Our education office is starting a pilot in which language teachers abroad take classes in our primary schools by video link.
We need a classroom telepresence robot that drives among the desks, shows the teacher's live face on a head that turns and nods, and lets the teacher see, hear and speak.

1. Quantity: 50 a year. Its looks may change after the first year.
2. Cost: at most €6,000 a robot in parts, and at most €20,000 in tooling altogether.
3. Aisles: it must turn right round within 650 mm, and stand no taller than 1.35 m.
4. Face: a picture at least 180 mm high, its middle 0.9 to 1.2 m above the floor.
5. Head: turns at least 50 degrees and nods at least 12 degrees each way.
6. Driving: at least 0.5 m/s on school floors, over door sills of 13 mm and up and down 1:12 ramps. It must hold on the ramp when switched off.
7. Edges and people: it must stop before stairs and platform edges, and notice people and furniture on all sides.
8. Fingers: one caught by the moving head feels no more than 50 N.
9. Pushing: it stays on its feet when a child pushes with 30 N at picture height, from any side.
10. Stopping: a latching stop button halts all motion but leaves the call running. Staff can then wheel the robot away by hand.
11. Power: 24 V, 70 W on average, four hours on a charge.
12. Mass: at most 45 kg, so that two people can lift it into a van.
13. Service: a caretaker changes the batteries with hand tools.
14. Place: dry classrooms, on the school's 2.4 GHz wireless network.

# The design

## What the classroom asks

I budget 35 kg. The main groups add up to about 37 kg, so the load cases use 360 N.

- Ramp of 1:12: 360 × 0.083 = 30 N, or 3 N m on 200 mm wheels.
- Stop at 2.4 m/s²: 36.7 × 2.4 = 88 N.
- A child's push: 30 N × 1.05 m = 31.5 N m.
- Energy: 70 W × 4 h = 280 Wh.

## Choices that shape the robot

| Choice | Taken | Rejected, and why |
|---|---|---|
| Ground contact | Two driven wheels amidships, four unsprung swivel casters | One trailing caster: a stop makes 88 N × 0.305 m = 27 N m, so the weight must lie 75 mm behind the axle, not 27. The batteries would move back 36.7 × 48 / 8.4 = 210 mm, out of the turning circle |
| Sills | 50 mm casters with skids | 100 mm casters: about twice the height under the floor plate, which lifts the batteries |
| Wheel motor | Above the axle, through a 2:1 spur pair | In line: the motor is 144 mm long and would start 126 mm from the middle, so left and right would collide |
| Battery | Sealed lead, 8.4 kg | Lithium: lighter, but dearer, and the mass limit doesn't need it |
| Body skin | Vacuum-formed halves | Injection moulding: two moulds this size would exceed the tooling limit |

## Six wheels on an uneven floor

Four casters and two rigid wheels would leave a driven wheel hanging. So each drive slides on two 12 mm posts under two springs. At rest a spring gives 0.397 N/mm × 59 mm = 23 N. Two of them and the drive's 28 N press each tyre down with about 75 N.

The travel is 14 mm each way. With one whole side, casters and tyre, on a 13 mm step, the body rolls and the high tyre must drop 13 × 128 / 156 = 10.7 mm.

A bare 50 mm caster pair carrying 105 N needs about 190 N to climb 13 mm. The tyres grip with only 0.7 × 150 = 105 N. So an acetal skid beside each caster rides up the sill on a slope of 1 in 4 and leaves a 4 mm step. I estimate the push at 93 N against 98 N of grip there, still to be tested.

## Wheels and brakes

A 50 W motor at 3,000 rpm through 25:1 and 2:1 turns the wheel at 60 rpm, or 0.63 m/s. Each wheel has 3 N m rated and 8 N m peak. The ramp asks 1.5 N m, the hard stop 4.4 N m.

Two 6002 bearings in a milled block carry the axle, so the gearhead bears no wheel load. With the whole 360 N on one tyre, 43.5 mm outside the outer bearing, a 15 mm axle sees 47 MPa.

A spring-applied brake on each motor holds 0.06 × 50 = 3 N m. Both together hold twice what the ramp asks.

## A head that turns, nods and gives way

Power, video and USB must pass through the turning neck. The spindle is therefore hollow, with a 25 mm bore, and runs in two 6807 bearings. The motor stands beside it and drives a 3:1 belt. Through 300:1 in all, the head turns at 60 degrees a second. Reaching that speed in 0.2 s takes about 0.2 N m for some 0.04 kg m². A friction clutch passes 1.5 N m.

The head hangs between two trunnions in 6804 bearings. Even with all its 2.1 kg at the face, 69 mm forward, it asks 1.4 N m. The worm gearmotor is rated at 2 N m and holds without power. Its clutch slips at 2 × 0.25 × 350 N × 12.6 mm = 2.2 N m. An encoder on the other trunnion stays true after a slip, and a home switch resets the pan.

Buffered stops stand 2 degrees beyond the ranges of ±60 and ±15 degrees.

## Frame, skin and processes

A steel floor plate carries the running gear. Above it a deck for the circuit boards stands on pillars. Four slotted posts on that deck carry a sensor ring, a computer shelf and a neck plate. The 30 N push puts 25 N m on the post feet; over 140 mm that is 90 N a post.

| Pieces | Material | Process, and what it asks of the shape |
|---|---|---|
| Body shells, collar | ABS | Vacuum formed, routed: draft, round edges |
| Hood, bezel, neck shield, trim, sensor holders | PA12 | Laser sintered: undercuts are free, no tool |
| Floor plate, small brackets | Mild steel S235 | Laser cut, some bent |
| Decks, neck plate, head frame, panels | Aluminium 5052 | Laser cut; bends with a radius of one thickness |
| Drive blocks, yoke | Aluminium 6061 | Milled, bearing seats bored in one set-up |
| Pan spindle, housing, pulley | Aluminium 6061 | Turned |
| Axles, gears, drive trunnion | Steel C45 | Turned; gears hobbed |
| Posts | Aluminium 6063 | Sawn profile |
| Guide posts, springs | Shaft steel, spring steel | Cut from ground shaft; coiled |
| Skids, spring guides | Acetal | Laser cut; turned |
| Battery trays, straps | Galvanised steel | Laser cut, bent |
| Tilt clutch | Stainless 304, phenolic linings | Cut from sheet |
| Chest panel, window | Acrylic | Laser cut; the chest panel bent hot |

## Seeing, wiring and bought units

Eight sonar pairs look out 348 mm above the floor. Six infrared sensors look out under the skirt and see an edge at least 110 mm before a wheel meets it, or 90 mm in reverse, where the robot keeps to 0.4 m/s. The motor board caps the speed at 0.5 m/s, from which the robot needs 0.5² / (2 × 2.4) = 52 mm. Their board halts the wheels without the computer.

The stop button opens a relay and a transistor in the motor supply and closes the brakes. The computer stays on.

Motors, wheels, casters, batteries, display, camera, computer, speakers and sensors are bought. Cables rise behind the computer through bushed holes. Three clips hold the neck bundle: the cables twist between the first two and nod in a slack loop between the last two. The wheel motors' cables flex across the robot's width.

## Building it and opening it

The drives go onto their posts before the posts are tightened, with a straightedge across both blocks to line up the axles. Deck, sensor ring, shelf and neck follow from above, then the shells, collar, yoke and head.

For the batteries, the caretaker pulls off two snap-on trims, opens the hatch, parts two plugs and undoes eight seam screws and two at the tail. One screw then frees each battery, which slides out backward once its leads are pulled off.

## Against the brief

The model below still lacks the changes asked for under 6, 7, 9 and 11; all four hold up its release.

1. **Quantity:** met; the skin needs only forming tools, trimming jigs and sintering, so it can change.
2. **Cost and tooling:** not costed; the parts list and the forming tools must be priced before release. Formed shells, lead batteries and flat laser-cut plates serve the aim.
3. **Aisle and height:** met; it sweeps about 560 mm and reaches 1,223 mm at the worst nod.
4. **Face:** met; 211 mm high, its middle at 1,031 to 1,062 mm over the nod. A camera, a microphone and two speakers serve the call; how well teacher and class hear each other is to be tested.
5. **Head:** met, ±60 and ±15 degrees.
6. **Driving:** speed met, though with nothing in hand under the cap in 7, and so are climbing and holding on the ramp. A hard stop down the ramp asks 88 + 30 = 118 N, more than the tyres' 105 N of grip, so it runs longer and is to be tested. The sill is to be tested, as grip has only about 5% in hand. A tyre lifts if the robot runs lengthwise along a sill with only its casters on it: the tyre would have to drop 13 × 284 / 156 = 24 mm, so the drives need more than their 14 mm of travel.
7. **Edges and people:** to be tested. On a level floor a stop from the motors' full 0.63 m/s would leave 27 mm for the sensors' delay. Down a ramp the grip slows it by only (105 − 30) / 36.7 = 2.04 m/s², which would leave 13 mm. So the motor board caps the speed at 0.5 m/s, which leaves 49 mm even there. Noticing people and furniture isn't shown: the sonars are placed up to 55 degrees apart and all below desk tops, so their blind spots must be mapped and filled with further sensors.
8. **Fingers:** to be tested. Nodding gives 2.2 N m / 90 mm = 24 N at the neck gap, and the head's own weight can add up to 1.4 N m / 90 mm = 16 N. That makes 40 N. With the clutch at 3 N m it would be 49 N, too near the limit for a friction clutch. Turning gives an estimated 43 N at most.
9. **Pushing:** missed on a ramp; on the level to be tested, where it should stay up. Sideways the casters lift at 210 × 0.078 / 1.05 = 16 N. The body then leans 3 degrees onto a stop, where it holds about 31 N, and tips at an estimated 53 N. Fore and aft it tips at an estimated 38 N at the least, though 27 N can already lift a pair of casters. The visible lean comes from a narrow caster stance inside the skirt; the office must be asked whether that still counts as staying on its feet. Down a ramp the slope takes 30 × 0.305 / 1.05 = 9 N of the 38, which leaves 29. The front casters and floor sensors must stand further forward, under a longer skirt; the turning circle has 90 mm to give, and the stance is to be worked out.
10. **Stopping:** met. Staff hold a brake release button at the rear while they push. It takes battery power, so a robot with dead batteries must be lifted or charged.
11. **Power:** missed with aged batteries. Of 360 Wh nominal, a four-hour discharge yields about 85%, and age leaves 80% of that: 245 Wh against 280. Batteries of 18 Ah must come in, for 294 Wh, to be tested when aged; they are taller, longer and about 2 kg heavier in all, so they need a higher deck, a place further back to clear the wheel motors, and stiffer wheel springs to keep the grip on sills. That layout is to be worked out.
12. **Mass:** met at about 37 kg, 2 kg over my own budget, and at about 39 kg with the bigger batteries.
13. **Service:** met with hand tools; the time is to be tested.
14. **Place:** met for dry rooms. Two 2.4 GHz antennas stand high inside the plastic shell; their range in a school is to be tested.

design.py (build123d, millimetres) builds the pieces and their assembly, and ends with product, the parts list, where each made piece names the folder of its shop programs. Its other words: bodies: what moves as one, the first standing still; joins: how the copies of a body hold; joints: a tree, each at 0 in the pose drawn; stops: copies that meet at the end of a range; couples: gears, screws, belts and cables; rolls: how it runs on the floor; springs: their two ends; cables: drawn only; order: each copy with the way it comes from, and how far; show: about six seconds of the product at work; along: threaded on before the wire is fixed; yearly: how many are made in a year; spec: the ratings, loads, sizes and flows of such a product; drives: what moves each axis. Part 1 of 4:

FILE: design.py
"""Classroom telepresence robot: two driven wheels, four casters, and a screen head that pans and tilts.
X is forward, Y to the robot's left; the origin lies on the floor under the middle of the axle."""
import functools
import math

from build123d import *


# ---------------------------------------------------------------- Body shells
WALL, SKIRT, SEAM, DRAFT, PAST = 3, 28, 0.4, 2, 8
SHELL_WALL = {1: WALL, -1: 2.9}  # the sheet thins more over the deeper rear half
# Column: height, front, rear, half width, fullness of the front and of the rear (2 is an ellipse)
COLUMN_STEP = 125
COLUMN = [(0, 217, 275, 175, 2.3, 2.9), (125, 219, 270, 186, 2.3, 2.9), (250, 213, 234, 190, 2.3, 2.7), (375, 204, 178, 178, 2.5, 2.3),
          (500, 192, 158, 175, 2.4, 2.2), (625, 189, 163, 180, 2.1, 2.1), (750, 180, 181, 172, 1.9, 2.1), (875, 156, 176, 161, 1.9, 2.1),
          (1000, 132, 156, 147, 1.9, 2.1)]
BULGE_Z, BULGE_R, BULGE_Y, BULGE_FULL, BULGE_BLEND = 115, 170, 264, 7, 60
DOME_Y, DOME_R = 250, 900
CREASE_Z, CREASE_HIGH, CREASE_SLOPE = 610, 7, 30
RIM_Z, RIM_SLOPE = 866, {1: 28, -1: 33}
CHEST = [(0, 110), (30, 108), (60, 99), (86, 83), (99, 62), (97, 28), (86, -15), (66, -59), (41, -92), (19, -107), (0, -111)]
CHEST_Z, CHEST_X, CHEST_R, CHEST_LEAN, CHEST_T, CHEST_WALL = 616, 180, 170, 3, 3, 38
LEAF_TOP, LEAF_TIP, LEAF_NORMAL = (96, -151, 630), (192, -64, 376), (0.7, -0.71, 0.02)
LEAF_FRONT, LEAF_BACK, LEAF_WALL = 23, 27, 35
EDGE_R, FLOOR_R = 8, 5
SLOT_W, SLOT_PITCH, SLOT_SLANT, SLOT_BRIDGE, GROOVE_DEEP = 3, 11, 43, 7, 0.8
SLOT_ROWS, SLOT_OPEN = range(-8, 11), range(-3, 6)
SONAR_Z, SONAR_D, SONAR_PITCH = 348, 15, 21
SONARS = [0, 44, 83, 125, 180, -125, -83, -44]
# Sonar holders: how far the transducers' faces lie under the skin, and how the wall leans there; foam joins each to its hole
SONAR_SEATS, SONAR_FOAM, SONAR_PAD, SQUEEZE = {"Front": (4.5, 5), "Quarter": (6, 14), "Rear": (7, 23)}, 6, 26, 0.33
SONAR_BACK = {0: 0.3, 44: 0.7, 83: 0.3, 125: 0.7, 180: 0.4}  # the more the wall curves, the further back the holder stands
SEAM_SCREWS, SEAM_SLOTS, SEAM_SLOT_L, SEAM_SLOT_W = [(193, 285), (163, 495), (167, 686), (151, 820)], (-69, -57, -61, -70), 28, 6
ARC_R, ARC_WIDE, ARC_SWEEP, ARC_T, ARC_GAP = 117, 33, 230, 5, 0.02
PEG_ANGLES, PEG_HOLE, PEG_W, PEG_BARB, PEG_SLIT, PEG_ROOT = range(-10, 191, 40), 7, 4, 0.7, 3, 3.6
# Front strip: height, and the angles of its two edges from the front
STRIP, STRIP_T = [(28, 13.5, 24.5), (65, 16, 26.5), (105, 19.5, 28.5), (140, 22.5, 29.5), (176, 25.5, 30.5)], 3
FLANGE_T, GLUE, TAIL_ANGLES, TAIL_GAP = 6, 0.1, (174, -174), 0.2
PANEL_W, PANEL_H, PANEL_T, PANEL_RIM, PANEL_WALL = 100, 120, 2, 12, 35
PANEL_FLOORS = {"Service hatch": (-146, 0, 535), "Switch panel": (-163, 0, 815)}
PANEL_SCREWS = [(x, y) for x in (-44, 44) for y in (-54, 54)]
STOP_AT, SWITCH_AT, JACK_AT, RELEASE_AT, FAN_PITCH = (0, 22), (-16, -30), (20, -30), (-28, -6), 50
SPEAKER_ALONG, SPEAKER_PITCH, BAFFLE_T = 10, 44, 8

# ---------------------------------------------------------------- Running gear
WHEEL_R, WHEEL_W, WHEEL_Y, TREAD = 100, 40, 206, 60
MODULE, GEAR_TEETH, PINION_TEETH, BACKLASH, GEAR_W = 1.5, 40, 20, 0.1, 12
MOTOR_UP = MODULE * (GEAR_TEETH + PINION_TEETH) / 2
BLOCK_Y, BLOCK_L, BLOCK_W, BLOCK_CROWN, BLOCK_STEP, BLOCK_WALL, BLOCK_SEAT = 126, 44, 120, 22, 21, 6, 41
COVER_SCREWS, MOTOR_CIRCLE, MOTOR_PILOT = [(-23, 0), (23, 0)], 35, 22
AXLE_D, AXLE_COLLAR, AXLE_L, END_PLAY, SPACER_L = 15, 19, 95, 0.2, 6
SEAT_GRIP = 0.01  # k5 bearing seats on axles and pan spindle
KEY_W, KEY_L, KEY_AT = 5, 40, 68
GEAR_Y, HUB_END = BLOCK_Y + BLOCK_SEAT + SPACER_L, 222
PINION_W, PINION_L, PINION_HUB, PINION_SET = 13, 22, 20, 17.5
PLATE_T, BASE_Z = 4, 66
# The body stands on four rigid casters. Each drive slides by itself on two posts under two springs, between stops of its own, so each tyre follows its own side of the floor.
# Springs and weight press each tyre down with 75 N, and with 64 N at full droop; the casters carry the rest, which keeps them down while the robot brakes.
# The travel takes a 13 mm sill or step under one tyre, under one side or under the casters, and the foot and crest of a 1:12 ramp
CASTERS_AT, CASTER_W, CASTER_R, CASTER_TRAIL, CASTER_PITCH = [(141, 78), (141, -78), (-200, 78), (-200, -78)], 50, 25, 20, 38
DROOP, BUMP, GUIDE_X, GUIDE_D, BUMPER_T = 14, 14, 44, 12, 4
# The belly under a drive block's bearings and the bearing cover dip into a notch of the base plate at full droop, while the block's feet land on either side of it
BELLY_DROP, BELLY_FLAT, BELLY_W, BELLY_R = 20, 24, 44, 10
NOTCH_W, NOTCH_DEEP, NOTCH_R = 60, 50, 4
# Beside each caster a skid rides up the sill on a slope of 1 in 4, and leaves the caster a step of 4 mm
SKID_Y, SKID_T, SKID_CLEAR, SKID_FLAT, SKID_REACH, SKID_SLOPE = 25, 10, 4, 8, 52, 1 / 4
SKID_NOSE, SKID_BACK, SKID_STEM, SKID_SCREWS = 22, 36, 36, (8, 28)
BUSHING_D, BUSHING_L = 21, 57  # H7 seat for the LM12LUU ball bushing, which is bonded in with retaining compound
SPRING_D, SPRING_WIRE, SPRING_COILS, SPRING_FREE, SPRING_CAP = 30, 1.8, 12, 140, 3
# Both batteries lie behind the axle, so the weight is midway between the casters, and they slide out at the tail
BATTERY, BATTERY_X, BATTERY_Y, TRAY_T, STRAP_Y, PAD_T, PAD_Y, PAD_Z = (98, 151, 95), -105, 61, 1.5, 91, 4, 52, 65
CATCH_D, FUSE_AT = 5.5, (-156, 130)
# Floor sensors: place and heading. The axis of each 8 mm lens passes over 8 mm under the skirt, and they see an edge at least 110 mm before a caster or tyre meets it,
# and 90 mm in reverse. The robot halts within 70 mm from 0.5 m/s, its cap, at 2.4 m/s2, and within 50 mm from 0.4 m/s, its speed in reverse, at 2 m/s2
CLIFFS = [(132, 0, 0), (78, 122, 35), (78, -122, -35), (-189, 0, 180), (-86, 130, 145), (-86, -130, -145)]
CLIFF_PITCH, CLIFF_DIP, CLIFF_DROP, CLIFF_WAY, CLIFF_SCREWS = 37, 22, 14, -11, [(-19, 17), (-19, -17)]

# ---------------------------------------------------------------- Frame
DECK_Z, RING_Z, SHELF_Z, NECK_Z = 205, 324, 440, 790
SPACERS, SPACER_D = [(100, 90), (100, -90), (-128, 123), (-128, -123)], 16
POSTS, POST_W, POST_PIN = [(x, y) for x in (75, -75) for y in (70, -70)], 20, 5.1
BRACKET_T, BRACKET_W, BRACKET_LEG, BRACKET_HOLE = 3, 20, 28, 18
# Shell brackets: side distance, height of the foot, and whether it stands or hangs
HANGERS = [(170, DECK_Z + PLATE_T, 1), (138, SHELF_Z + PLATE_T, 1), (120, NECK_Z, -1)]
BOARDS = {"Power board": ((-138, 0), (84, 120)), "Motor board": ((0, 0), (110, 100)), "Sensor board": ((128, 0), (64, 100))}
BOARD_T, BOARD_LIFT, BOARD_EDGE = 1.6, 8, 5
# The middle of each keyed socket on its board; two sockets take the same plug only if they are wired alike
SOCKETS = {
    "Power board": {"battery": (-12, 50), "motors": (14, 50), "panel": (-34, 18), "computer": (32, 8), "fan": (32, -8), "amplifier": (32, -20), "sensors": (32, -32), "head": (16, -50),
                    "left brake": (-20, -50), "right brake": (-4, -50)},
    "Motor board": {"supply": (-46, 22), "left": (-8, 42), "right": (-8, -42), "pan": (-48, -16), "tilt": (48, -21), "halt": (48, -4), "home": (48, 8), "link": (48, 26)},
    "Sensor board": {"supply": (25, -7), "link": (-25, -7), "halt": (-10, 11),
                     **{f"floor {k + 1}": at for k, at in enumerate([(7, 43), (25, 35), (25, -35), (7, -43), (-7, 43), (-7, -43)])},
                     **dict(zip(SONARS, [(25, 7), (25, 21), (-25, 35), (-25, 21), (-25, 7), (-25, -21), (-25, -35), (25, -21)]))},
}
COMPUTER, COMPUTER_SCREWS = (120, 190, 55), [(x, y) for x in (-45, 45) for y in (-103, 103)]
AMPLIFIER_AT, AMPLIFIER = (102, 0), (46, 70)
RISERS = [(-100, 40), (-100, -40)]
# The leads of the rear shell plug into a socket on the shelf, just inside the service hatch
JUNCTION_X, JUNCTION_SCREWS, POLE, PLUG_POLES, JUNCTION_H, PLUG_H = -127, [(0, 34), (0, -34)], 5.08, {"Panel": 9, "Fan": 2}, 12, 16
SMALL_WAY, MIDDLE_WAY, LARGE_WAY = 12, 20, 32
HOLDER_SCREWS, SONAR_SCREWS = [(-22, 16), (-22, -16)], [(18.5, 7.5), (-18.5, -7.5)]
ANTENNAS = [(-50, 100), (-50, -100)]
# Rubber-lined clips grip the neck's cables on a post, on the yoke and in the head: the clip's bore, and the bundle that squeezes its lining
NECK_BUNDLE, HEAD_BUNDLE = (8, 8.4), (7, 7.7)
CLIP_T, CLIP_REACH, POST_CLIP_Z, YOKE_CLIP_AT, HEAD_CLIP_AT = 1.5, 16, 620, (-22, 3, 30), (-29, 65)

# ---------------------------------------------------------------- Neck
# The tilt axis lies ahead of the pan axis and the collar is dished, so the head clears it at every pan and tilt up to the stops
NECK_X, TILT_X, TILT_Z, PAN, TILT, OVERRUN = 20, 50, 1015, 60, 15, 2
# Collar: height over the rim's mean plane, how far in from the rim, how much of the rim's dip it follows, and how much of the dish's fall
COLLAR_TOP, DISH, DISH_X, DISH_TAIL = 15, 5, 150, 50  # the dish deepens toward the rear, under the head, and runs out gently behind it
COLLAR = [(-30, -4.5, 0, 0), (2.5, -0.5, 1, 0), (5, 0.5, 1, 0), (7, 3, 1, 0), (12, 13, 0.35, 0), (14.2, 19, 0.05, 0),
          *[(COLLAR_TOP, inset, 0, fall) for inset, fall in ((24, 0), (28, 0.12), (42, 0.88), (47, 1))]]
# The flare round the neck: radius and share of its height; its top rises toward the front
FLARE, FLARE_H, FLARE_LEAN = [(76, -0.04), (60, 0.1), (49, 0.34), (42, 0.7), (38, 1)], 17, 10
COLLAR_T, COLLAR_SCREWS, NECK_D = 2.5, {"Front": [(114, 0)], "Side": [(-42, 68), (-42, -68)]}, 62
LEG_T, LEG_W, LEG_HOLE, PAINT_T = 2, 20, 11, 0.15
HOUSING_D, HOUSING_H, HOUSING_FLANGE, HOUSING_CIRCLE, HOUSING_SEAT = 54, 50, 80, 68, 46
SPINDLE_D, SPINDLE_BORE, SPINDLE_NECK, SPINDLE_FLANGE, SPINDLE_CIRCLE, SPINDLE_PILOT = 35, 25, 38, 54, 45, 30
SPINDLE_MOUTHS = (3, 1.5)  # the bore's lower and upper edges are rounded for the cables
# The motor's pulley sits on a friction clutch that slips at 0.5 N m, so the head gives way at 1.5 N m: 30 to 43 N on a finger between its jaw and the collar
PAN_CLUTCH_D, PAN_CLUTCH_SEAT, PAN_CLUTCH_SET = 22, 10, 13.5
BELT_PITCH, BELT_W, PULLEY_TEETH, BELT_SPAN = 3, 6, (60, 20), 75.6
PULLEY_Z, PULLEY_W, PULLEY_HUB, PULLEY_SET, PULLEY_SCREWS = 766, 9, 50, 15.5, [(0, 23), (0, -23)]
PAN_MOTOR_CIRCLE, ARM_W, ARM_T, STOP_R, HOME_R, HOME_GAP = 26, 12, 3, 50, 46, 1
STOP_D, STOP_L, BUFFER_D, BUFFER_L = 12, 30, 15, 14
YOKE_DROP, YOKE_T, YOKE_W, CHEEK_Y, CHEEK_T, CHEEK_TOP, REBATE = 50, 8, 44, 42, 10, 48, 2
CHEEK_SCREWS, ENCODER_SCREWS, TILT_STOP_R = (-12, 12), [(0, 22), (0, -22)], 40
WORM_SCREWS, WORM_PILOT, WORM_H = [(x, y) for x in (-15, 15) for y in (-24, 24)], 28, 31
TRUNNION_D, TRUNNION_NECK, TRUNNION_FLANGE, TRUNNION_CIRCLE, TRUNNION_SET = 19.99, 23, 44, 36, 6  # h6: it slides into its bearing
CHEEK_SEAT = 31.98  # press fit for the 6804 bearing
# Slip clutch: two disc springs, pressed to DISC_H, load two linings with 350 N, so the head gives way at 2.2 N m, which is 12 N on its crown or 18 N at its chin
CLUTCH_D, CLUTCH_SHAFT, CLUTCH_FLAT, CLUTCH_CIRCLE, CLUTCH_T, LINING_T, THRUST_T, DISC_H = 34, 16, 7, 50, 3, 1.5, 2, 1.62
MAGNET_D, MAGNET_H = 6, 3
SHIELD_R, SHIELD_W, SHIELD_FOOT, SHIELD_SCREWS = 90, 66, 830, [(6, 38), (6, -38)]

# ---------------------------------------------------------------- Head
HEAD_SPLIT, FACE_X, HOOD_T = 92, 119, 2.5
JAW_R, NECK_SLOT_X = 24, -36  # the rounding under the jaw lets it pass over the collar at full pan
# Hood and the jaw under its step: height, rear, half width
HOOD = [(880, -100, 116), (930, -106, 120), (980, -110, 121), (1030, -110, 118), (1080, -103, 113), (1120, -92, 106), (1150, -74, 98),
        (1172, -42, 90), (1192, -4, 79), (1208, 32, 68), (1220, 64, 58), (1225, 78, 52)]
JAW, HOOD_FULL, JAW_FULL = [(870, -96, 126), (980, -96, 126), (1090, -92, 118)], 2.7, 2
UNDERSIDE = Plane((HEAD_SPLIT, 0, 907)).rotated((0, 28, 0))
STEP = Plane((37, 0, 1011)).rotated((0, 23, 0))
GROOVE, GROOVE_HALF = [(-100, 1138), (-45, 1162), (5, 1178), (50, 1190), (92, 1196), (125, 1185)], 36
SCOOP_AT, SCOOP_TURN, SCOOP_L, SCOOP_R = (6, 102, 1114), 10, 48, 8
CHIN = [(0, 889), (40, 892), (74, 899), (98, 907), (111, 915), (118, 931)]
# Bezel: distance forward, how far its edge draws in, how far its top drops
BEZEL = [(92.3, 0, 0), (104, 0.5, 2), (114, 2.5, 6), (119, 7, 10)]
SCREEN_Z, SCREEN_W, SCREEN_H, SCREEN_SUNK, WINDOW_LAP, WINDOW_T = 1048, 158, 211, 5, 5, 2
CAMERA_Z, MICROPHONE_Z, MODULE_PITCH, MODULE_X = 1172, 912, 28, 106
DISPLAY, VESA, GASKET_T = (172, 230, 11.8), 75, 3
TONGUES, TONGUE_L, TONGUE_PLAY = (980, 1055), 7, 0.4
FRAME_T, FRAME_X, FRAME_Y, FRAME_BACK, FRAME_LOW, FRAME_HIGH = 2, 96, 72, 78, 38, 77
BEZEL_SCREWS = [(y, z) for y in (-48, 48) for z in (922, 1170)]
BRIDGE_BACK, BRIDGE_LAP, BRIDGE_ROWS, HOOD_SCREW_Y = 98, 67, (33, 67), 35
SCALER_Z, SCALER, SCALER_SOCKETS = 1136, (90, 48), [(-24, -14), (24, -14), (24, 8)]  # 12 V, video and USB; their plugs lie above the tilt motor's sweep
CAMERA_WAY, MICROPHONE_WAY, HEAD_WAY = (0, CAMERA_Z - 3), (0, MICROPHONE_Z + 14), 10

# ---------------------------------------------------------------- Standard sizes
PITCH = {3: 0.5, 4: 0.7, 5: 0.8, 6: 1, 8: 1}
CLEAR = {3: 3.4, 4: 4.5, 5: 5.5, 6: 6.6}
CLINCH_HOLE, LARGE_CLINCH_HOLE, SUNK_M4 = 4.2, 6.4, 9
BEARINGS = {6002: (15, 32, 9, 20.4), 6804: (20, 32, 7, 23.8), 6807: (35, 47, 7, 39)}
UP, DOWN = (Align.CENTER, Align.CENTER, Align.MIN), (Align.CENTER, Align.CENTER, Align.MAX)


def cos(angle):
    return math.cos(math.radians(angle))


def sin(angle):
    return math.sin(math.radians(angle))


def tan(angle):
    return math.tan(math.radians(angle))


def ease(t):
    t = min(max(t, 0), 1)
    return t * t * (3 - 2 * t)


def ring_of(diameter, count=4, start=45, about=(0, 0)):
    return [(about[0] + diameter / 2 * cos(start + 360 * k / count), about[1] + diameter / 2 * sin(start + 360 * k / count)) for k in range(count)]


def corners(width, height, about=(0, 0)):
    return [(about[0] + i * width / 2, about[1] + j * height / 2) for i in (-1, 1) for j in (-1, 1)]


def board_holes(size, about=(0, 0)):
    return corners(size[0] - 2 * BOARD_EDGE, size[1] - 2 * BOARD_EDGE, about)


def facing(point, z_dir, x_dir=None):
    return Plane(point, x_dir=x_dir, z_dir=z_dir).location


def holes(places, diameter, depth=None):
    """Holes in the part being built: through, or blind from each place along its -Z."""
    with Locations(list(places)):
        Cylinder(diameter / 2, depth or 60, align=DOWN if depth else Align.CENTER, mode=Mode.SUBTRACT)


def tapped(places, size, depth):
    """Blind threads, drilled three pitches deeper."""
    holes(places, size, depth)
    holes(places, size - PITCH[size], depth + 3 * PITCH[size])


def turned(points):
    """The half section of a round piece, from (diameter, z) points."""
    return Face(Wire.make_polygon([(d / 2, 0, z) for d, z in points]))


def rounded(half, radius):
    """A plate's outline from the corners of its left half."""
    outline = Face(Wire.make_polygon(half + [(x, -y) for x, y in half[::-1]]))
    return outline.fillet_2d(radius, outline.vertices())


# ================================================================ Skin of the body
CHEST_PLANE = Plane((CHEST_X - CHEST_R, 0, CHEST_Z)).rotated((0, -CHEST_LEAN, 0))
LEAF_AXIS = Vector(LEAF_TOP) - Vector(LEAF_TIP)
LEAF_PLANE = Plane(Vector(LEAF_TIP) + LEAF_AXIS / 2, x_dir=LEAF_AXIS, z_dir=LEAF_AXIS.cross(Vector(LEAF_NORMAL)).cross(LEAF_AXIS))
PANEL_PLANES = {name: Plane(floor, x_dir=(0, -1, 0), z_dir=(-1, 0, 0)) for name, floor in PANEL_FLOORS.items()}
COLLAR_LEAN, COLLAR_DIP = (RIM_SLOPE[-1] + RIM_SLOPE[1]) / 2, (RIM_SLOPE[-1] - RIM_SLOPE[1]) / 2
COLLAR_PLANE = Plane((0, 0, RIM_Z)).rotated((0, COLLAR_LEAN, 0))
DISH_FLOOR = Plane((0, 0, COLLAR_TOP - DISH_X * tan(DISH))).rotated((0, -DISH, 0))
DISH_PLANE = Plane(COLLAR_PLANE.location * DISH_FLOOR.location)


def rim_plane(side):
    return Plane((0, 0, RIM_Z)).rotated((0, RIM_SLOPE[side], 0))


def column_at(z):
    """The column's sizes at a height, on a smooth curve through its rows."""
    k = min(max(int(z // COLUMN_STEP), 0), len(COLUMN) - 2)
    t, b, c = z / COLUMN_STEP - k, COLUMN[k], COLUMN[k + 1]
    a = COLUMN[k - 1] if k else [2 * p - q for p, q in zip(b, c)]
    d = COLUMN[k + 2] if k + 2 < len(COLUMN) else [2 * q - p for p, q in zip(b, c)]
    return [q + t / 2 * (r - p + t * (2 * p - 5 * q + 4 * r - s + t * (3 * (q - r) + s - p))) for p, q, r, s in zip(a, b, c, d)][1:]


def outside(x, y, z, side):
    """How far a point lies outside the skin: the column with its shoulder crease, blended into the barrel over the wheels."""
    front, rear, half, full_front, full_rear = column_at(z)
    y, x = abs(y) + tan(DRAFT) * side * x, x * (side * x > 0)
    deep, full = (front, full_front) if side > 0 else (rear, full_rear)
    column = math.hypot(x, y) * (1 - (abs(x / deep) ** full + (y / half) ** full) ** (-1 / full))
    column -= CREASE_HIGH * math.exp((8 - math.hypot(z - CREASE_Z + x * tan(CREASE_SLOPE), 8)) / 55) * ease((100 - x) / 110)
    barrel = BULGE_R * (((math.hypot(x, z - BULGE_Z) / BULGE_R) ** BULGE_FULL + (y / BULGE_Y) ** BULGE_FULL) ** (1 / BULGE_FULL) - 1)
    return min(column, barrel) - BULGE_BLEND / 4 * max(1 - abs(column - barrel) / (1.5 * BULGE_BLEND), 0) ** 3


def on_skin(z, angle, depth=0, slope=0, side=None):
    """The point at a depth under the skin and the normal there, seen from the column's axis at a height and an angle from the front."""
    side, way = side or (1 if cos(angle) > 0 else -1), (cos(angle), sin(angle), -slope * cos(angle))

    def off(reach, i=0, j=0, k=0):
        return outside(reach * way[0] + i, reach * way[1] + j, z + reach * way[2] + k, side)

    near, far = 170, 230
    while abs(miss := off(far)) > 1e-4:
        near, far = far, far - miss * (far - near) / (miss - off(near))
    normal = Vector(off(far, i=0.05) - miss, off(far, j=0.05) - miss, off(far, k=0.05) - miss).normalized()
    return Vector(0, 0, z) + Vector(way) * (far - depth / normal.dot(Vector(way))), normal


def sculpted(quarters):
    """A smooth solid through sections, each given by its left half; it is flat below, above and where the sections open."""
    rows = [row + [Vector(p.X, -p.Y, p.Z) for p in row[-2::-1]] for row in quarters]
    skin = Face.make_surface_from_array_of_points(rows, tol=0.2, min_deg=3)
    ends = skin.edges().sort_by(lambda edge: abs((edge @ 0).Y + (edge @ 1).Y))
    chords = [Edge.make_line(edge @ 0, edge @ 1) for edge in ends[:2]]
    return Solid(Shell([skin, *(Face(Wire(pair)) for pair in zip(ends, chords)), Face(Wire([*chords, *ends[2:]]))]))


def dome(side, hand, depth):
    """The ball of which a wheel cover is a part; it leans by the draft at the seam."""
    return Solid.make_sphere(DOME_R - depth, Plane((-side * DOME_R * sin(DRAFT), hand * (DOME_Y - DOME_R), BULGE_Z)))


def shield(gap):
    """The chest panel's outline wrapped on its floor, and the floor's normals."""
    flat = Edge.make_spline([*CHEST, *[(-u, v) for u, v in CHEST[-2:0:-1]]], periodic=True)
    spots = [flat @ (k / 48) + (flat % (k / 48)).cross(Vector(0, 0, -gap)) for k in range(48)]
    ways = [Vector(math.cos(p.X / CHEST_R), math.sin(p.X / CHEST_R)) for p in spots]
    return [way * CHEST_R + Vector(0, 0, p.Y) for p, way in zip(spots, ways)], ways


def loop(points):
    return Wire([Edge.make_spline(points, periodic=True, parameters=list(range(len(points) + 1)))])


def chest_plug(points, ways, reach):
    """The solid across the chest's floor whose sides run through the points along the ways."""
    low, high = ([p + way * far for p, way in zip(points, ways)] for far in (-4, reach))
    back, front = ([Vector(x, p.Y, p.Z) for p in ring] for x, ring in ((CHEST_R - 50, low), (CHEST_R + 30, high)))
    return Solid.make_loft([loop(ring) for ring in (back, low, high, front)], ruled=True)


def chest_floor(radius):
    return Solid.make_cylinder(radius, 400, Plane((0, 0, -200), x_dir=(-1, 0, 0)))


def chest_recess(depth):
    rim, normals = shield(2.2)
    out = [normal.cross(rim[(k + 1) % len(rim)] - rim[k - 1]).normalized() for k, normal in enumerate(normals)]
    ways = [normal * sin(CHEST_WALL) + way * cos(CHEST_WALL) for normal, way in zip(normals, out)]
    hollow = chest_plug([p + way * (depth * tan(CHEST_WALL / 2)) - normal * depth for p, way, normal in zip(rim, out, normals)], ways, 26) - chest_floor(CHEST_R - depth)
    return CHEST_PLANE * hollow.fillet(FLOOR_R + depth, hollow.faces().filter_by(GeomType.CYLINDER).edges())


def leaf(grow=0):
    """The grille's floor: where two circles overlap, with round tips."""
    with BuildSketch() as outline:
        for belly, mode in ((LEAF_BACK, Mode.ADD), (-LEAF_FRONT, Mode.INTERSECT)):
            radius = ((LEAF_AXIS.length / 2) ** 2 + belly ** 2) / (2 * belly)
            with Locations((0, belly - radius)):
                Circle(abs(radius) + grow, mode=mode)
        fillet(outline.vertices(), max(4 + grow, 0.5))
    return outline.sketch


@functools.cache
def grille():
    """The middle lines of a leaf's grooves, and of the slots that go through it either side of a bridge."""
    field, way, grooves, slots = leaf(-SLOT_W / 2 - 2.5).face(), Vector(cos(SLOT_SLANT), sin(SLOT_SLANT)), [], []
    for row in SLOT_ROWS:
        middle = Vector(row * SLOT_PITCH, 0)
        line = (Edge.make_line(middle - way * 80, middle + way * 80) & field).edge()
        a, b = sorted((line @ 0, line @ 1), key=way.dot)
        if row in SLOT_OPEN:
            bridge = way * (SLOT_BRIDGE + SLOT_W) / 2
            slots += [(a, middle - bridge), (middle + bridge, b)]
        else:
            grooves.append((a, b))
    return grooves, slots


def slotted(lines, depth):
    with BuildPart() as cutter:
        with BuildSketch(Plane.XY.offset(0.5)):
            for a, b in lines:
                SlotCenterPoint((a + b) / 2, b, SLOT_W)
        extrude(amount=-depth - 0.5)
    return cutter.part


def panel_outline(grow):
    with BuildSketch() as outline:
        RectangleRounded(PANEL_W + 2 * grow, PANEL_H + 2 * grow, max(8 + grow, 5))
    return outline.sketch


def recess(plane, outline, slope, depth):
    """A formed hollow with a flat floor, whose walls rise at a slope; with depth, the same on the inside of the sheet."""
    grow = depth * tan(slope / 2)
    ends = [plane.offset(-depth) * outline(grow), plane.offset(25 - depth) * outline(grow + 25 / tan(slope))]
    hollow = Solid.make_loft([end.wire() for end in ends], ruled=True)
    return hollow.fillet(FLOOR_R + depth, hollow.faces().sort_by(Axis(plane.origin, plane.z_dir))[0].edges())


def both_hands(shape):
    return [shape, shape.mirror(Plane.XZ)]


def body_section(z, side, depth):
    """The left half of a section; the sections tip over to the slope of the crease and back, and run on past the seam."""
    slope = tan(CREASE_SLOPE) * (ease((z - 290) / 300) - ease((z - 680) / 320))
    points = [on_skin(z, 90 - side * 2.5 * k, depth, slope, side)[0] for k in range(-1, 37)]
    points[0] = points[1] + (points[0] - points[1]) * (PAST / abs(points[0].X))
    return points


@functools.cache
def formed(side, depth=0):
    """The front (1) or rear (-1) half of the body as a solid, with its wheel covers and recesses."""
    covers = [Solid.make_cylinder(180, 80, Plane((0, hand * (DOME_Y - 40), BULGE_Z), x_dir=(-side, 0, 0), z_dir=(0, hand, 0))) - dome(side, hand, depth)
              for hand in (1, -1)]
    if side > 0:
        hollows = [chest_recess(depth), *both_hands(recess(LEAF_PLANE, leaf, LEAF_WALL, depth))]
    else:
        hollows = [recess(plane, lambda grow: panel_outline(grow + 4), PANEL_WALL, depth) for plane in PANEL_PLANES.values()]
    with BuildPart() as half:
        add(sculpted([body_section(z, side, depth) for z in range(10, 1001, 10)]))
        add(covers + hollows, mode=Mode.SUBTRACT)
        skin = half.faces().sort_by(SortBy.AREA)[-1]
        ends = [face for face in half.faces().filter_by(GeomType.PLANE) if face.area > 20000]
        fillet([edge for edge in skin.edges() if not any(edge in face.edges() for face in ends)], EDGE_R - depth)
    return half.part


def sonar_place(angle):
    point, normal = on_skin(SONAR_Z, angle)
    return facing(point, (0, 0, 1), (normal.X, normal.Y * bool(angle % 180), 0))


def sonar_holes(side):
    return [sonar_place(a) * facing((10, y, 0), (1, 0, 0)) for a in SONARS if side * cos(a) > 0 for y in (-SONAR_PITCH / 2, SONAR_PITCH / 2)]


def peg_holes(side):
    return [facing((ARC_R * cos(a), hand * DOME_Y, BULGE_Z + ARC_R * sin(a)), (0, hand, 0)) for a in PEG_ANGLES if side * cos(a) > 0 for hand in (1, -1)]


def shell(side):
    with BuildPart() as half:
        add(formed(side))
        split(bisect_by=Plane.XY.offset(SKIRT))
        split(bisect_by=rim_plane(side), keep=Keep.BOTTOM)
        split(bisect_by=Plane((side * SEAM, 0, 0), z_dir=(side, 0, 0)))
        add(formed(side, SHELL_WALL[side]), mode=Mode.SUBTRACT)
        holes(sonar_holes(side), SONAR_D, 22)
        holes(peg_holes(side), PEG_HOLE, 22)
    return half.part


def make_front_shell():
    grooves, slots = grille()
    cutters = [LEAF_PLANE * slotted(grooves, GROOVE_DEEP), LEAF_PLANE * slotted(slots, WALL + 1)]
    with BuildPart() as front:
        add(shell(1))
        add([cutter for right in cutters for cutter in both_hands(right)], mode=Mode.SUBTRACT)
    return front.part


def screw_ways(hand):
    """Where the seam screws pass through the rear shell's side."""
    return [Vector(x, hand * y, z) for x, (y, z) in zip(SEAM_SLOTS, SEAM_SCREWS)]


def tail_seats():
    """Where two brackets under the base plate meet the inside of the rear skirt, with Z inward"""
    spots = [on_skin(BASE_Z - BRACKET_HOLE, angle, SHELL_WALL[-1] + TAIL_GAP) for angle in TAIL_ANGLES]
    return [facing((point.X, point.Y, BASE_Z), (-normal.X, -normal.Y, 0), (0, 0, 1)) for point, normal in spots]


TAIL_BRACKETS = tail_seats()
TAIL_SCREWS = [seat * facing((-BRACKET_HOLE, 0, -SHELL_WALL[-1] - TAIL_GAP), (0, 0, -1)) for seat in TAIL_BRACKETS]


def make_rear_shell():
    window = panel_outline(-PANEL_RIM)
    with BuildPart() as rear:
        add(shell(-1))
        with BuildSketch(*(Plane(way, x_dir=(1, 0, 0), z_dir=(0, 1, 0)) for hand in (1, -1) for way in screw_ways(hand))):
            SlotOverall(SEAM_SLOT_L, SEAM_SLOT_W)
        extrude(amount=12, both=True, mode=Mode.SUBTRACT)
        for plane in PANEL_PLANES.values():
            extrude(plane * window, 5, both=True, mode=Mode.SUBTRACT)
            holes([plane.location * Pos(*p, 1) for p in PANEL_SCREWS], CLEAR[3], 6)
        holes(TAIL_SCREWS, CLEAR[6])
    return rear.part


def make_chest_panel():
    with BuildPart() as panel:
        add(chest_plug(*shield(0), 6))
        add(chest_floor(CHEST_R + CHEST_T + GLUE), mode=Mode.INTERSECT)
        add(chest_floor(CHEST_R + GLUE), mode=Mode.SUBTRACT)
    return panel.part


def snap_peg():
    """A split peg; Z runs into the shell from its skin. Both flanks of the barb are ramps, so it pulls out again."""
    shank = math.sqrt(PEG_HOLE ** 2 - PEG_W ** 2) / 2 - 0.1
    barb, neck = shank + 0.1 + PEG_BARB, WALL + 0.2
    with BuildPart() as peg:
        with BuildSketch(Plane.YZ):
            Polygon((PEG_SLIT / 2, -PEG_ROOT - 0.5), (shank, -PEG_ROOT - 0.5), (shank, neck), (barb, neck + 0.6), (barb, neck + 0.9), (shank - 0.2, neck + 3), (PEG_SLIT / 2, neck + 3), align=None)
            mirror(about=Plane.YZ)
        extrude(amount=PEG_W / 2, both=True)
    return peg.part


def make_wheel_arc():
    """The green horseshoe on the right wheel cover; it bridges the seam on six snap pegs, and comes off before the shells do."""
    peg, seats = snap_peg(), []
    for angle in PEG_ANGLES:
        x, z = ARC_R * cos(angle), ARC_R * sin(angle)
        down = Vector(x + math.copysign(DOME_R * sin(DRAFT), x), 0, z)
        seats.append(facing((x, DOME_R - DOME_Y - math.sqrt(DOME_R ** 2 - down.length ** 2), BULGE_Z + z), (0, 1, 0), down))
    halves = [Solid.make_box(200, 60, 300, Plane((100 * side - 100, -DOME_Y - 20, 0))) & dome(side, -1, -ARC_GAP) for side in (1, -1)]
    with BuildPart() as arc:
        with BuildSketch(Plane.XZ.offset(DOME_Y - 30)):
            with Locations((0, BULGE_Z)):
                SlotArc(Edge.make_circle(ARC_R, start_angle=90 - ARC_SWEEP / 2, end_angle=90 + ARC_SWEEP / 2), ARC_WIDE)
        extrude(amount=40)
        for side in (1, -1):
            add(dome(side, -1, -ARC_T), mode=Mode.INTERSECT)
        add(halves, mode=Mode.SUBTRACT)
        holes([seat * Pos(0, 0, 2) for seat in seats], PEG_HOLE + 2, PEG_ROOT + 2)
        with Locations(seats):
            add(peg.solids())
    return arc.part


def make_right_strip():
    sections = []
    for z, inner, outer in STRIP:
        back = [on_skin(z, -a, -2 * GLUE)[0] for a in (inner, (inner + outer) / 2, outer)]
        face = [on_skin(z, -a, -STRIP_T)[0] for a in (inner + 0.2, (inner + outer) / 2, outer - 0.2)]
        sections.append(Face(Wire([Edge.make_three_point_arc(*back), Edge.make_line(back[2], face[2]),
                                   Edge.make_three_point_arc(*face[::-1]), Edge.make_line(face[0], back[0])])))
    with BuildPart() as strip:
        loft(sections)
        top, inner, outer = STRIP[-1]
        with BuildSketch(Plane.YZ.rotated((0, 0, -(inner + outer) / 2)).offset(150)):
            with Locations((0, top - 7)):
                Rectangle(40, 8, align=(Align.CENTER, Align.MIN))
                Ellipse(12, 6.5, mode=Mode.SUBTRACT)
        extrude(amount=100, mode=Mode.SUBTRACT)
    return strip.part


def make_left_strip():
    with BuildPart() as strip:
        add(make_right_strip())
        mirror(about=Plane.XZ, mode=Mode.REPLACE)
    return strip.part


# ================================================================ Fittings bonded into the shells
def seam_flange(side, spans, inner_edge):
    """A flat rib along the seam: its outer edge follows the shell over spans of height, its inner edge runs down through (y, z) corners."""
    room, low, high = formed(side, SHELL_WALL[side]), spans[0][0], spans[-1][1]

    def wall(z):
        return min(max(p.Y for p, _ in room.find_intersection_points(Axis((side * x, 0, z), (0, 1, 0)))) for x in (SEAM, FLANGE_T)) - GLUE, z

    runs = [[wall(z) for z in range(first, last + 1, 6)] for first, last in spans]
    with BuildPart() as flange:
        with BuildSketch():
            with BuildLine():
                for run in runs:
                    Spline(run)
                for run, after in zip(runs, runs[1:]):
                    Line(run[-1], after[0])
                FilletPolyline(runs[-1][-1], (inner_edge[0][0], high), *inner_edge[1:-1], (inner_edge[-1][0], low), runs[0][0], radius=4)
            make_face()
        extrude(amount=FLANGE_T)
        holes([(y, z) for y, z in SEAM_SCREWS if low < z < high], 4 if side > 0 else CLEAR[3])
        if side > 0:
            holes([(y, z + way * BRACKET_HOLE) for y, z, way in HANGERS if low < z + way * BRACKET_HOLE < high], 6)
    return flange.part


def make_upper_front_flange():
    return seam_flange(1, [(449, 845)], [(140,), (140, NECK_Z - 4), (108, NECK_Z - 4), (108, NECK_Z - 32), (145, NECK_Z - 46), (155, 700), (153, 490), (126, 476), (126,)])


def make_lower_front_flange():
    return seam_flange(1, [(220, 268), (278, 308)], [(182,), (158, 250), (158, 214), (180, 214), (186,)])


def make_upper_rear_flange():
    return seam_flange(-1, [(479, 845)], [(141,), (143, 800), (157, 700), (154,)])


def make_lower_rear_flange():
    return seam_flange(-1, [(278, 308)], [(182,), (182,)])


def make_screw_cage():
    """It keeps a seam screw in its flange, with room to back out of its insert, and its funnel leads the key in."""
    with BuildPart() as cage:
        revolve(turned([(6.2, 0), (11, 0), (11, 13), (9, 13), (4.4, 9), (4.4, 8), (6.2, 8)]))
    return cage.part


def make_panel_frame():
    outer, window = panel_outline(2), panel_outline(-PANEL_RIM)
    with BuildPart() as frame:
        extrude(outer - window, FLANGE_T)
        holes(PANEL_SCREWS, 4)
    return frame.part


def make_service_hatch():
    outline = panel_outline(0)
    with BuildPart() as hatch:
        extrude(outline, PANEL_T)
        holes(PANEL_SCREWS, CLEAR[3])
        holes(corners(FAN_PITCH, FAN_PITCH), CLEAR[4])
        with BuildSketch():
            for y in range(-24, 25, 8):
                with Locations((0, y)):
                    SlotOverall(2 * math.sqrt(29 ** 2 - y * y), 4)
        extrude(amount=PANEL_T, mode=Mode.SUBTRACT)
    return hatch.part


def make_switch_panel():
    outline = panel_outline(0)
    with BuildPart() as panel:
        extrude(outline, PANEL_T)
        holes(PANEL_SCREWS, CLEAR[3])
        holes([STOP_AT], 22.3)  # IEC 60947-5-1 panel hole
        holes([JACK_AT], 8.2)
        holes([RELEASE_AT], 12.2)
        with Locations(SWITCH_AT):
            Box(19.2, 12.9, 10, mode=Mode.SUBTRACT)
    return panel.part


def make_speaker_baffle():
    with BuildPart() as baffle:
        with BuildSketch():
            RectangleRounded(54, 54, 5)
            Circle(23, mode=Mode.SUBTRACT)
        extrude(amount=BAFFLE_T)
        holes(corners(SPEAKER_PITCH, SPEAKER_PITCH), 2.3)
    return baffle.part


# ================================================================ Wheel drive; Z runs outward along the axle, Y up
BASE_TOP = BASE_Z + PLATE_T
BLOCK_FOOT, BLOCK_TOP = WHEEL_R - BASE_TOP - DROOP, MOTOR_UP + 24
BUSHINGS = [facing((hand * GUIDE_X, -BLOCK_FOOT, BLOCK_L / 2), (0, 1, 0)) for hand in (1, -1)]


def make_drive_block():
    bore, outer = BEARINGS[6002][:2]
    with BuildPart() as block:
        with BuildSketch():
            with BuildLine():
                half = BLOCK_W / 2
                FilletPolyline((-half, BLOCK_STEP), (-BLOCK_CROWN, BLOCK_TOP), (BLOCK_CROWN, BLOCK_TOP), (half, BLOCK_STEP), radius=20)
                foot = [(half, -BLOCK_FOOT), (BELLY_W / 2, -BLOCK_FOOT), (BELLY_FLAT / 2, -BELLY_DROP)]
                FilletPolyline(*foot, *[(-x, y) for x, y in foot[::-1]], radius=BELLY_R)
                for x in (half, -half):
                    Line((x, BLOCK_STEP), (x, -BLOCK_FOOT))
            make_face()
        extrude(amount=BLOCK_L, dir=(0, 0, 1))
        with Locations((0, BLOCK_STEP, 0)):
            Box(2 * BLOCK_W, 60, BLOCK_L - BLOCK_WALL, align=(Align.CENTER, Align.MIN, Align.MIN), mode=Mode.SUBTRACT)
        revolve(turned([(0, 0), (outer + 1, 0), (outer, 0.5), (outer, BLOCK_SEAT), (27, BLOCK_SEAT), (27, BLOCK_L), (0, BLOCK_L)]), mode=Mode.SUBTRACT)
        holes([(0, MOTOR_UP, BLOCK_L)], MOTOR_PILOT, BLOCK_WALL)
        with Locations([(*p, BLOCK_L) for p in ring_of(MOTOR_CIRCLE, about=(0, MOTOR_UP))]):
            CounterSinkHole(CLEAR[4] / 2, SUNK_M4 / 2, BLOCK_WALL, 90)
        tapped([facing((*p, 0), (0, 0, -1)) for p in COVER_SCREWS], 4, 10)
        with Locations(BUSHINGS):
            Cylinder(BUSHING_D / 2, BLOCK_FOOT + BLOCK_STEP, align=UP, mode=Mode.SUBTRACT)
            Cone(BUSHING_D / 2 + 0.5, BUSHING_D / 2, 0.5, align=UP, mode=Mode.SUBTRACT)
    return block.part


def make_bearing_cover():
    with BuildPart() as cover:
        with BuildSketch():
            RectangleRounded(60, 38, 12)
            Circle(13.5, mode=Mode.SUBTRACT)
        extrude(amount=2)
        holes(COVER_SCREWS, CLEAR[4])
    return cover.part


AXLE_SEAT, AXLE_FIT = BLOCK_SEAT - END_PLAY, AXLE_D + SEAT_GRIP
AXLE = [(AXLE_FIT - 1, 0), (AXLE_FIT, 0.5), (AXLE_FIT, 9), (AXLE_COLLAR, 9), (AXLE_COLLAR, AXLE_SEAT - 9), (AXLE_FIT, AXLE_SEAT - 9), (AXLE_FIT, AXLE_SEAT + 1),
        (AXLE_D - 0.04, AXLE_SEAT + 2), (AXLE_D - 0.04, AXLE_L - 0.5), (AXLE_D - 1.04, AXLE_L)]


def make_axle():
    with BuildPart() as axle:
        revolve(turned([(0, 0), *AXLE, (0, AXLE_L)]))
        tapped([(0, 0, AXLE_L)], 6, 16)
        with BuildSketch(Plane((AXLE_D / 2 - 3, 0, KEY_AT), x_dir=(0, 0, 1), z_dir=(1, 0, 0))):
            SlotOverall(KEY_L, KEY_W)  # DIN 6885 A
        extrude(amount=5, mode=Mode.SUBTRACT)
    return axle.part


def make_axle_spacer():
    with BuildPart() as spacer:
        Cylinder(10, SPACER_L, align=UP)
        Hole(AXLE_D / 2 + 0.1)
    return spacer.part


def involute(teeth):
    """A spur gear's outline, with a tooth on +X."""
    pitch = MODULE * teeth / 2
    base, root, tip = pitch * cos(20), pitch - 1.25 * MODULE, pitch + MODULE

    def flank(radius, tooth, hand):
        roll = math.acos(min(base / radius, 1))
        half = (math.pi * MODULE - 2 * BACKLASH) / (4 * pitch) + tan(20) - math.radians(20) - math.tan(roll) + roll
        angle = 2 * math.pi * tooth / teeth + hand * half
        return Vector(radius * math.cos(angle), radius * math.sin(angle))

    edges, radii = [], (root, pitch, tip) if base < root + 0.3 else (base, pitch, tip)
    for k in range(teeth):
        for hand in (-1, 1):
            edges.append(Edge.make_three_point_arc(*(flank(r, k, hand) for r in radii)))
            if radii[0] > root:
                edges.append(Edge.make_line(flank(root, k, hand), flank(base, k, hand)))
        edges += [Edge.make_line(flank(tip, k, -1), flank(tip, k, 1)), Edge.make_line(flank(root, k, 1), flank(root, k + 1, -1))]
    return Face(Wire(edges))


def keyed_bore(diameter, width, deep, length):
    """A chamfered bore with its DIN 6885 keyway on +X."""
    revolve(turned([(0, 0), (diameter + 1, 0), (diameter, 0.5), (diameter, length - 0.5), (diameter + 1, length), (0, length)]), mode=Mode.SUBTRACT)
    Box(diameter / 2 + deep, width, length, align=(Align.MIN, Align.CENTER, Align.MIN), mode=Mode.SUBTRACT)


def make_wheel_gear():
    with BuildPart() as gear:
        extrude(involute(GEAR_TEETH), GEAR_W, dir=(0, 0, 1))
        keyed_bore(AXLE_D, KEY_W, 2.3, GEAR_W)
    return gear.part


def make_pinion():
    with BuildPart() as pinion:
        extrude(involute(PINION_TEETH), PINION_W, dir=(0, 0, 1))
        Cylinder(PINION_HUB / 2, PINION_L, align=UP)
        keyed_bore(8, 3, 1.4, PINION_L)
        holes([facing((-PINION_HUB / 2, 0, PINION_SET), (-1, 0, 0))], 4, PINION_HUB / 2)
    return pinion.part


# ================================================================ Base
DRIVES = [facing((0, 0, WHEEL_R), (0, hand, 0), (-hand, 0, 0)) for hand in (1, -1)]
GUIDE_Y = BLOCK_Y + BLOCK_L / 2
GUIDES = [(x, hand * GUIDE_Y) for hand in (1, -1) for x in (GUIDE_X, -GUIDE_X)]
CATCH_FEET, STRAP_FEET = ([(BATTERY_X + end * STRAP_Y, hand * BATTERY_Y) for hand in (1, -1)] for end in (1, -1))
CLIFF_PLACES = [Pos(x, y, BASE_Z) * Rot(0, 0, heading) for x, y, heading in CLIFFS]
CLIFF_FACE = facing((0, 0, -CLIFF_DROP), (cos(CLIFF_DIP), 0, -sin(CLIFF_DIP)), (0, 1, 0))
CLIFF_FEET, CLIFF_WAYS = ([tuple((place * Pos(p)).position)[:2] for place in CLIFF_PLACES for p in points] for points in (CLIFF_SCREWS, [(CLIFF_WAY, 0)]))
CASTER_FEET = [p for at in CASTERS_AT for p in corners(CASTER_PITCH, CASTER_PITCH, at)]

SKID_FEET = [(x + math.copysign(along, x), math.copysign(SKID_Y, y)) for x, y in CASTERS_AT for along in SKID_SCREWS]
TAIL_FEET = [tuple((seat * Pos(0, 0, BRACKET_HOLE)).position)[:2] for seat in TAIL_BRACKETS]
BASE_THREADS = {5: CASTER_FEET + TAIL_FEET, 4: CATCH_FEET + STRAP_FEET + [FUSE_AT], 3: CLIFF_FEET}


def make_base_plate():
    """Its nose and tail follow the skirt, which a knock pushes against them."""
    side = BLOCK_Y + BLOCK_L
    nose, tail = ([(round(p.X), round(p.Y)) for p in (on_skin(BASE_Z, a, WALL + 1.5)[0] for a in angles)] for angles in ((6, 18, 30, 42), (138, 150, 162, 174)))
    with BuildPart() as plate:
        extrude(rounded([*nose, (BLOCK_W / 2, side), (-BLOCK_W / 2, side), *tail], 20), PLATE_T, dir=(0, 0, 1))
        with BuildSketch(), Locations((0, side), (0, -side)):
            RectangleRounded(NOTCH_W, 2 * NOTCH_DEEP, NOTCH_R)
        extrude(amount=PLATE_T, mode=Mode.SUBTRACT)
        holes(GUIDES + SPACERS, CLEAR[6])
        holes(CLIFF_WAYS, SMALL_WAY)
        with Locations([(*p, PLATE_T) for p in SKID_FEET]):
            CounterSinkHole(CLEAR[4] / 2, SUNK_M4 / 2, PLATE_T, 90)
        for size, places in BASE_THREADS.items():
            holes(places, size)
    return plate.part


SKID_SEATS = [facing((along, BASE_Z, SKID_T / 2), (0, 1, 0)) for along in SKID_SCREWS]


def make_sill_skid():
    """X counts from its caster's swivel toward the nearer end of the robot, Y up from the floor; the stem stands clear of the floor sensor."""
    tip = SKID_CLEAR + SKID_SLOPE * (SKID_REACH - SKID_FLAT)
    runner = [(SKID_FLAT, SKID_CLEAR), (SKID_REACH, tip), (SKID_REACH, SKID_NOSE)]
    with BuildPart() as skid:
        with BuildSketch() as outline:
            Polygon(*runner, (SKID_STEM, SKID_BACK), (SKID_STEM, BASE_Z), (0, BASE_Z), (0, SKID_BACK), *[(-x, y) for x, y in runner[::-1]], align=None)
            fillet(outline.vertices().filter_by_position(Axis.Y, 0, SKID_BACK), 3)
        extrude(amount=SKID_T)
        tapped(SKID_SEATS, 4, 14)
    return skid.part


SPACER_H = DECK_Z - BASE_TOP


def pillar_line(diameter):
    return [(diameter - 1, 0), (diameter, 0.5), (diameter, SPACER_H - 0.5), (diameter - 1, SPACER_H)]


def pillar(diameter):
    """A round bar between base plate and deck, tapped at both ends."""
    with BuildPart() as bar:
        revolve(turned([(0, 0), *pillar_line(diameter), (0, SPACER_H)]))
        tapped([Pos(0, 0, SPACER_H), facing((0, 0, 0), (0, 0, -1))], 6, 15)
    return bar.part


def make_guide_post():
    return pillar(GUIDE_D)  # g6, as the shaft is sold


SPRING_Z = WHEEL_R + BLOCK_STEP
SPRING_L = DECK_Z - SPRING_CAP - SPRING_Z
# Heights on the spring guide count from the spring's lower end; the buffer on the ball bushing meets its foot at full bump
BUSHING_TOP, SPRING_CORE, GUIDE_BORE = BUSHING_L - BLOCK_FOOT - BLOCK_STEP, SPRING_D - 5, GUIDE_D + 0.2
GUIDE_FOOT = BUSHING_TOP + BUMPER_T + BUMP
SPRING_GUIDE = [(SPRING_CORE - 4, GUIDE_FOOT), (SPRING_CORE, GUIDE_FOOT + 4), (SPRING_CORE, SPRING_L), (SPRING_D + 1, SPRING_L), (SPRING_D + 1, SPRING_L + SPRING_CAP)]


def make_spring_guide():
    with BuildPart() as guide:
        revolve(turned([(GUIDE_BORE, GUIDE_FOOT), *SPRING_GUIDE, (GUIDE_BORE, SPRING_L + SPRING_CAP)]))
    return guide.part


def make_bump_buffer():
    """It lies on a ball bushing, and also centres the spring's lower end."""
    with BuildPart() as buffer:
        Cylinder(SPRING_CORE / 2, BUMPER_T, align=UP)
        Hole(GUIDE_D / 2 + 0.5)
    return buffer.part


def make_wheel_spring():
    with BuildPart() as spring:
        Cylinder(SPRING_D / 2, SPRING_L, align=UP)
        Hole(SPRING_D / 2 - SPRING_WIRE)
    return spring.part


def make_floor_sensor_holder():
    """It hangs under the base plate; X is its heading, and the lead rises between its two cheeks."""
    foot = -CLIFF_DROP - 7
    with BuildPart() as holder:
        with BuildSketch(Plane.XZ):
            Polygon((CLIFF_DROP * tan(CLIFF_DIP), 0), (-26, 0), (-26, -3), (-12, -3), (-12, foot), (-7 * tan(CLIFF_DIP), foot), align=None)
        extrude(amount=CLIFF_PITCH / 2 + 4.5, both=True)
        with Locations((CLIFF_WAY - 9, 0)):
            Box(40, 18, -foot, align=(Align.MIN, Align.CENTER, Align.MAX), mode=Mode.SUBTRACT)
        holes([CLIFF_FACE * Pos(hand * CLIFF_PITCH / 2, 0) for hand in (1, -1)], 2.3, 9.5)
        holes(CLIFF_SCREWS, CLEAR[3])
    return holder.part


def folded(points, thickness):
    """The section of a bent sheet about its middle line; the inner radius of each bend is one thickness."""
    with BuildSketch() as section:
        with BuildLine():
            FilletPolyline(*points, radius=1.5 * thickness)
        trace(line_width=thickness)
    return section.sketch


TRAY_HALF = BATTERY[0] / 2 + 2 + TRAY_T / 2
TRAY_LINE = [(-TRAY_HALF, 15), (-TRAY_HALF, TRAY_T / 2), (TRAY_HALF, TRAY_T / 2), (TRAY_HALF, 15)]


def make_battery_tray():
    section = folded(TRAY_LINE, TRAY_T)
    with BuildPart() as tray:
        extrude(Plane.XZ * section, STRAP_Y + 9, both=True)
        holes([(0, STRAP_Y)], CLEAR[4])
        holes([(0, -STRAP_Y)], CATCH_D + 0.3)
    return tray.part


STRAP_H, STRAP_HALF = BATTERY[2] + 0.75 * PAD_T, BATTERY[1] / 2 + 0.75 * PAD_T + TRAY_T / 2
STRAP_SIDE = [(STRAP_HALF, STRAP_H + TRAY_T / 2), (STRAP_HALF, TRAY_T / 2), (STRAP_Y + 9, TRAY_T / 2)]
STRAP_LINE = [(-y, z) for y, z in STRAP_SIDE[::-1]] + STRAP_SIDE


def make_battery_strap():
    """Its front foot is a fork that slides under a shoulder screw, so one screw at the tail frees strap and battery."""
    section = folded(STRAP_LINE, TRAY_T)
    with BuildPart() as strap:
        extrude(Plane.YZ * section, 15, both=True)
        holes([(0, STRAP_Y)], CLEAR[4])
        with BuildSketch():
            SlotCenterPoint((0, -STRAP_Y - 9), (0, -STRAP_Y), CATCH_D + 0.3)
            Polygon((0, -STRAP_Y), (-7, -STRAP_Y - 10), (7, -STRAP_Y - 10), align=None)
        extrude(amount=TRAY_T, mode=Mode.SUBTRACT)
    return strap.part


def make_battery_pad():
    with BuildPart() as pad:
        with BuildSketch():
            RectangleRounded(28, 40, 3)
        extrude(amount=PAD_T)
    return pad.part


# ================================================================ Frame
POST_H = NECK_Z - DECK_Z - PLATE_T
POST_PINS = [facing((0, POST_W / 2, z - BRACKET_HOLE - DECK_Z - PLATE_T), (0, 1, 0)) for z in (RING_Z, SHELF_Z)]
LEDGES = [(x, math.copysign(abs(y) + POST_W / 2 + BRACKET_HOLE, y)) for x, y in POSTS]
DECK_WAYS = [(68, 106), (68, -106), (-138, 85), (-138, -85), (128, 75), (128, -75)]
PAN_MOTOR = (NECK_X - BELT_SPAN, 0)
STOP_ANGLE = PAN + OVERRUN + math.degrees(math.asin((ARM_W + BUFFER_D) / 2 / STOP_R))
PAN_STOPS = [(NECK_X + STOP_R * cos(STOP_ANGLE), hand * STOP_R * sin(STOP_ANGLE)) for hand in (1, -1)]
HOLDER_KINDS = ["Front" if abs(a) < 90 else "Quarter" if abs(a) < 180 else "Rear" for a in SONARS]
HOLDERS = [sonar_place(a) * Pos(-SONAR_SEATS[kind][0] - SONAR_BACK.get(abs(a), 0), 0) for a, kind in zip(SONARS, HOLDER_KINDS)]
HOLDER_FEET = [tuple((holder * Pos(p)).position)[:2] for holder in HOLDERS for p in HOLDER_SCREWS]
LEG_FEET = {name: [(DISH_PLANE.from_local_coords((x + LEG_HOLE, y, -COLLAR_T - LEG_T / 2)).X + LEG_HOLE, y) for x, y in places] for name, places in COLLAR_SCREWS.items()}
JUNCTION_FEET, JUNCTION_L = [(JUNCTION_X + x, y) for x, y in JUNCTION_SCREWS], POLE * sum(PLUG_POLES.values())
RING_THREADS = {3: HOLDER_FEET}
SHELF_THREADS = {3: JUNCTION_FEET, 4: COMPUTER_SCREWS}
NECK_THREADS = {3: sum(LEG_FEET.values(), []), 4: ring_of(HOUSING_CIRCLE, about=(NECK_X, 0)), 6: ANTENNAS, 8: [(NECK_X + HOME_R, 0)]}


def hanger_feet(level):
    return [(-BRACKET_HOLE, hand * HANGERS[level][0]) for hand in (1, -1)]


def make_deck_spacer():
    return pillar(SPACER_D)


def make_lower_deck():
    with BuildPart() as deck:
        extrude(rounded([(172, 65), (115, 135), (15, 182), (-45, 182), (-145, 135), (-190, 72)], 15), PLATE_T, dir=(0, 0, 1))
        holes(GUIDES + SPACERS, CLEAR[6])
        holes(POSTS + hanger_feet(0), CLEAR[5])
        holes([p for at, size in BOARDS.values() for p in board_holes(size, at)], CLINCH_HOLE)
        holes(DECK_WAYS, LARGE_WAY)
    return deck.part


def post_section():
    """A 20 x 20 profile with four slots of 6 for M5 slot nuts, and a core hole for M5."""
    with BuildSketch() as section:
        RectangleRounded(POST_W, POST_W, 1.5)
        with PolarLocations(0, 4):
            Polygon((4, -3), (6.5, -5.5), (8.2, -5.5), (8.2, -3.1), (11, -3.1), (11, 3.1), (8.2, 3.1), (8.2, 5.5), (6.5, 5.5), (4, 3), align=None, mode=Mode.SUBTRACT)
        Circle(2.1, mode=Mode.SUBTRACT)
    return section.sketch


def make_post():
    section = post_section()
    with BuildPart() as post:
        extrude(section, POST_H)
        holes([Pos(0, 0, POST_H), facing((0, 0, 0), (0, 0, -1))], 5, 15)
        holes(POST_PINS, POST_PIN, POST_W)  # the tips of the bracket screws enter these, and set the heights of sensor ring and shelf
    return post.part


BRACKET_LINE = [(-BRACKET_LEG, BRACKET_T / 2), (-BRACKET_T / 2, BRACKET_T / 2), (-BRACKET_T / 2, BRACKET_LEG)]


def make_angle_bracket():
    """Its foot lies on Z = 0 and takes a clinch nut; its leg stands on X = 0."""
    section = folded(BRACKET_LINE, BRACKET_T)
    with BuildPart() as bracket:
        extrude(Plane.XZ * section, BRACKET_W / 2, both=True)
        holes([(-BRACKET_HOLE, 0)], LARGE_CLINCH_HOLE)
        holes([facing((0, 0, BRACKET_HOLE), (1, 0, 0))], 6)
    return bracket.part


def make_sensor_ring():
    rim = [on_skin(SONAR_Z, a, 10)[0] for a in (11, 33, 54, 74, 92, 115, 135, 168)]
    with BuildPart() as ring:
        extrude(rounded([(round(p.X), round(p.Y)) for p in rim], 30), PLATE_T, dir=(0, 0, 1))
        with BuildSketch():
            with Locations((5, 0)):
                RectangleRounded(250, 166, 25)
        extrude(amount=PLATE_T, mode=Mode.SUBTRACT)
        holes(LEDGES, CLEAR[5])
        holes(HOLDER_FEET, 3)
    return ring.part


def sonar_nose(kind):
    """The face of a holder on which the foam lies; it leans like the wall."""
    sunk, lean = SONAR_SEATS[kind]
    return Plane((sunk - WALL - 0.5 - (1 - SQUEEZE) * SONAR_FOAM / cos(lean), 0, 0), x_dir=(0, 1, 0), z_dir=(cos(lean), 0, sin(lean)))
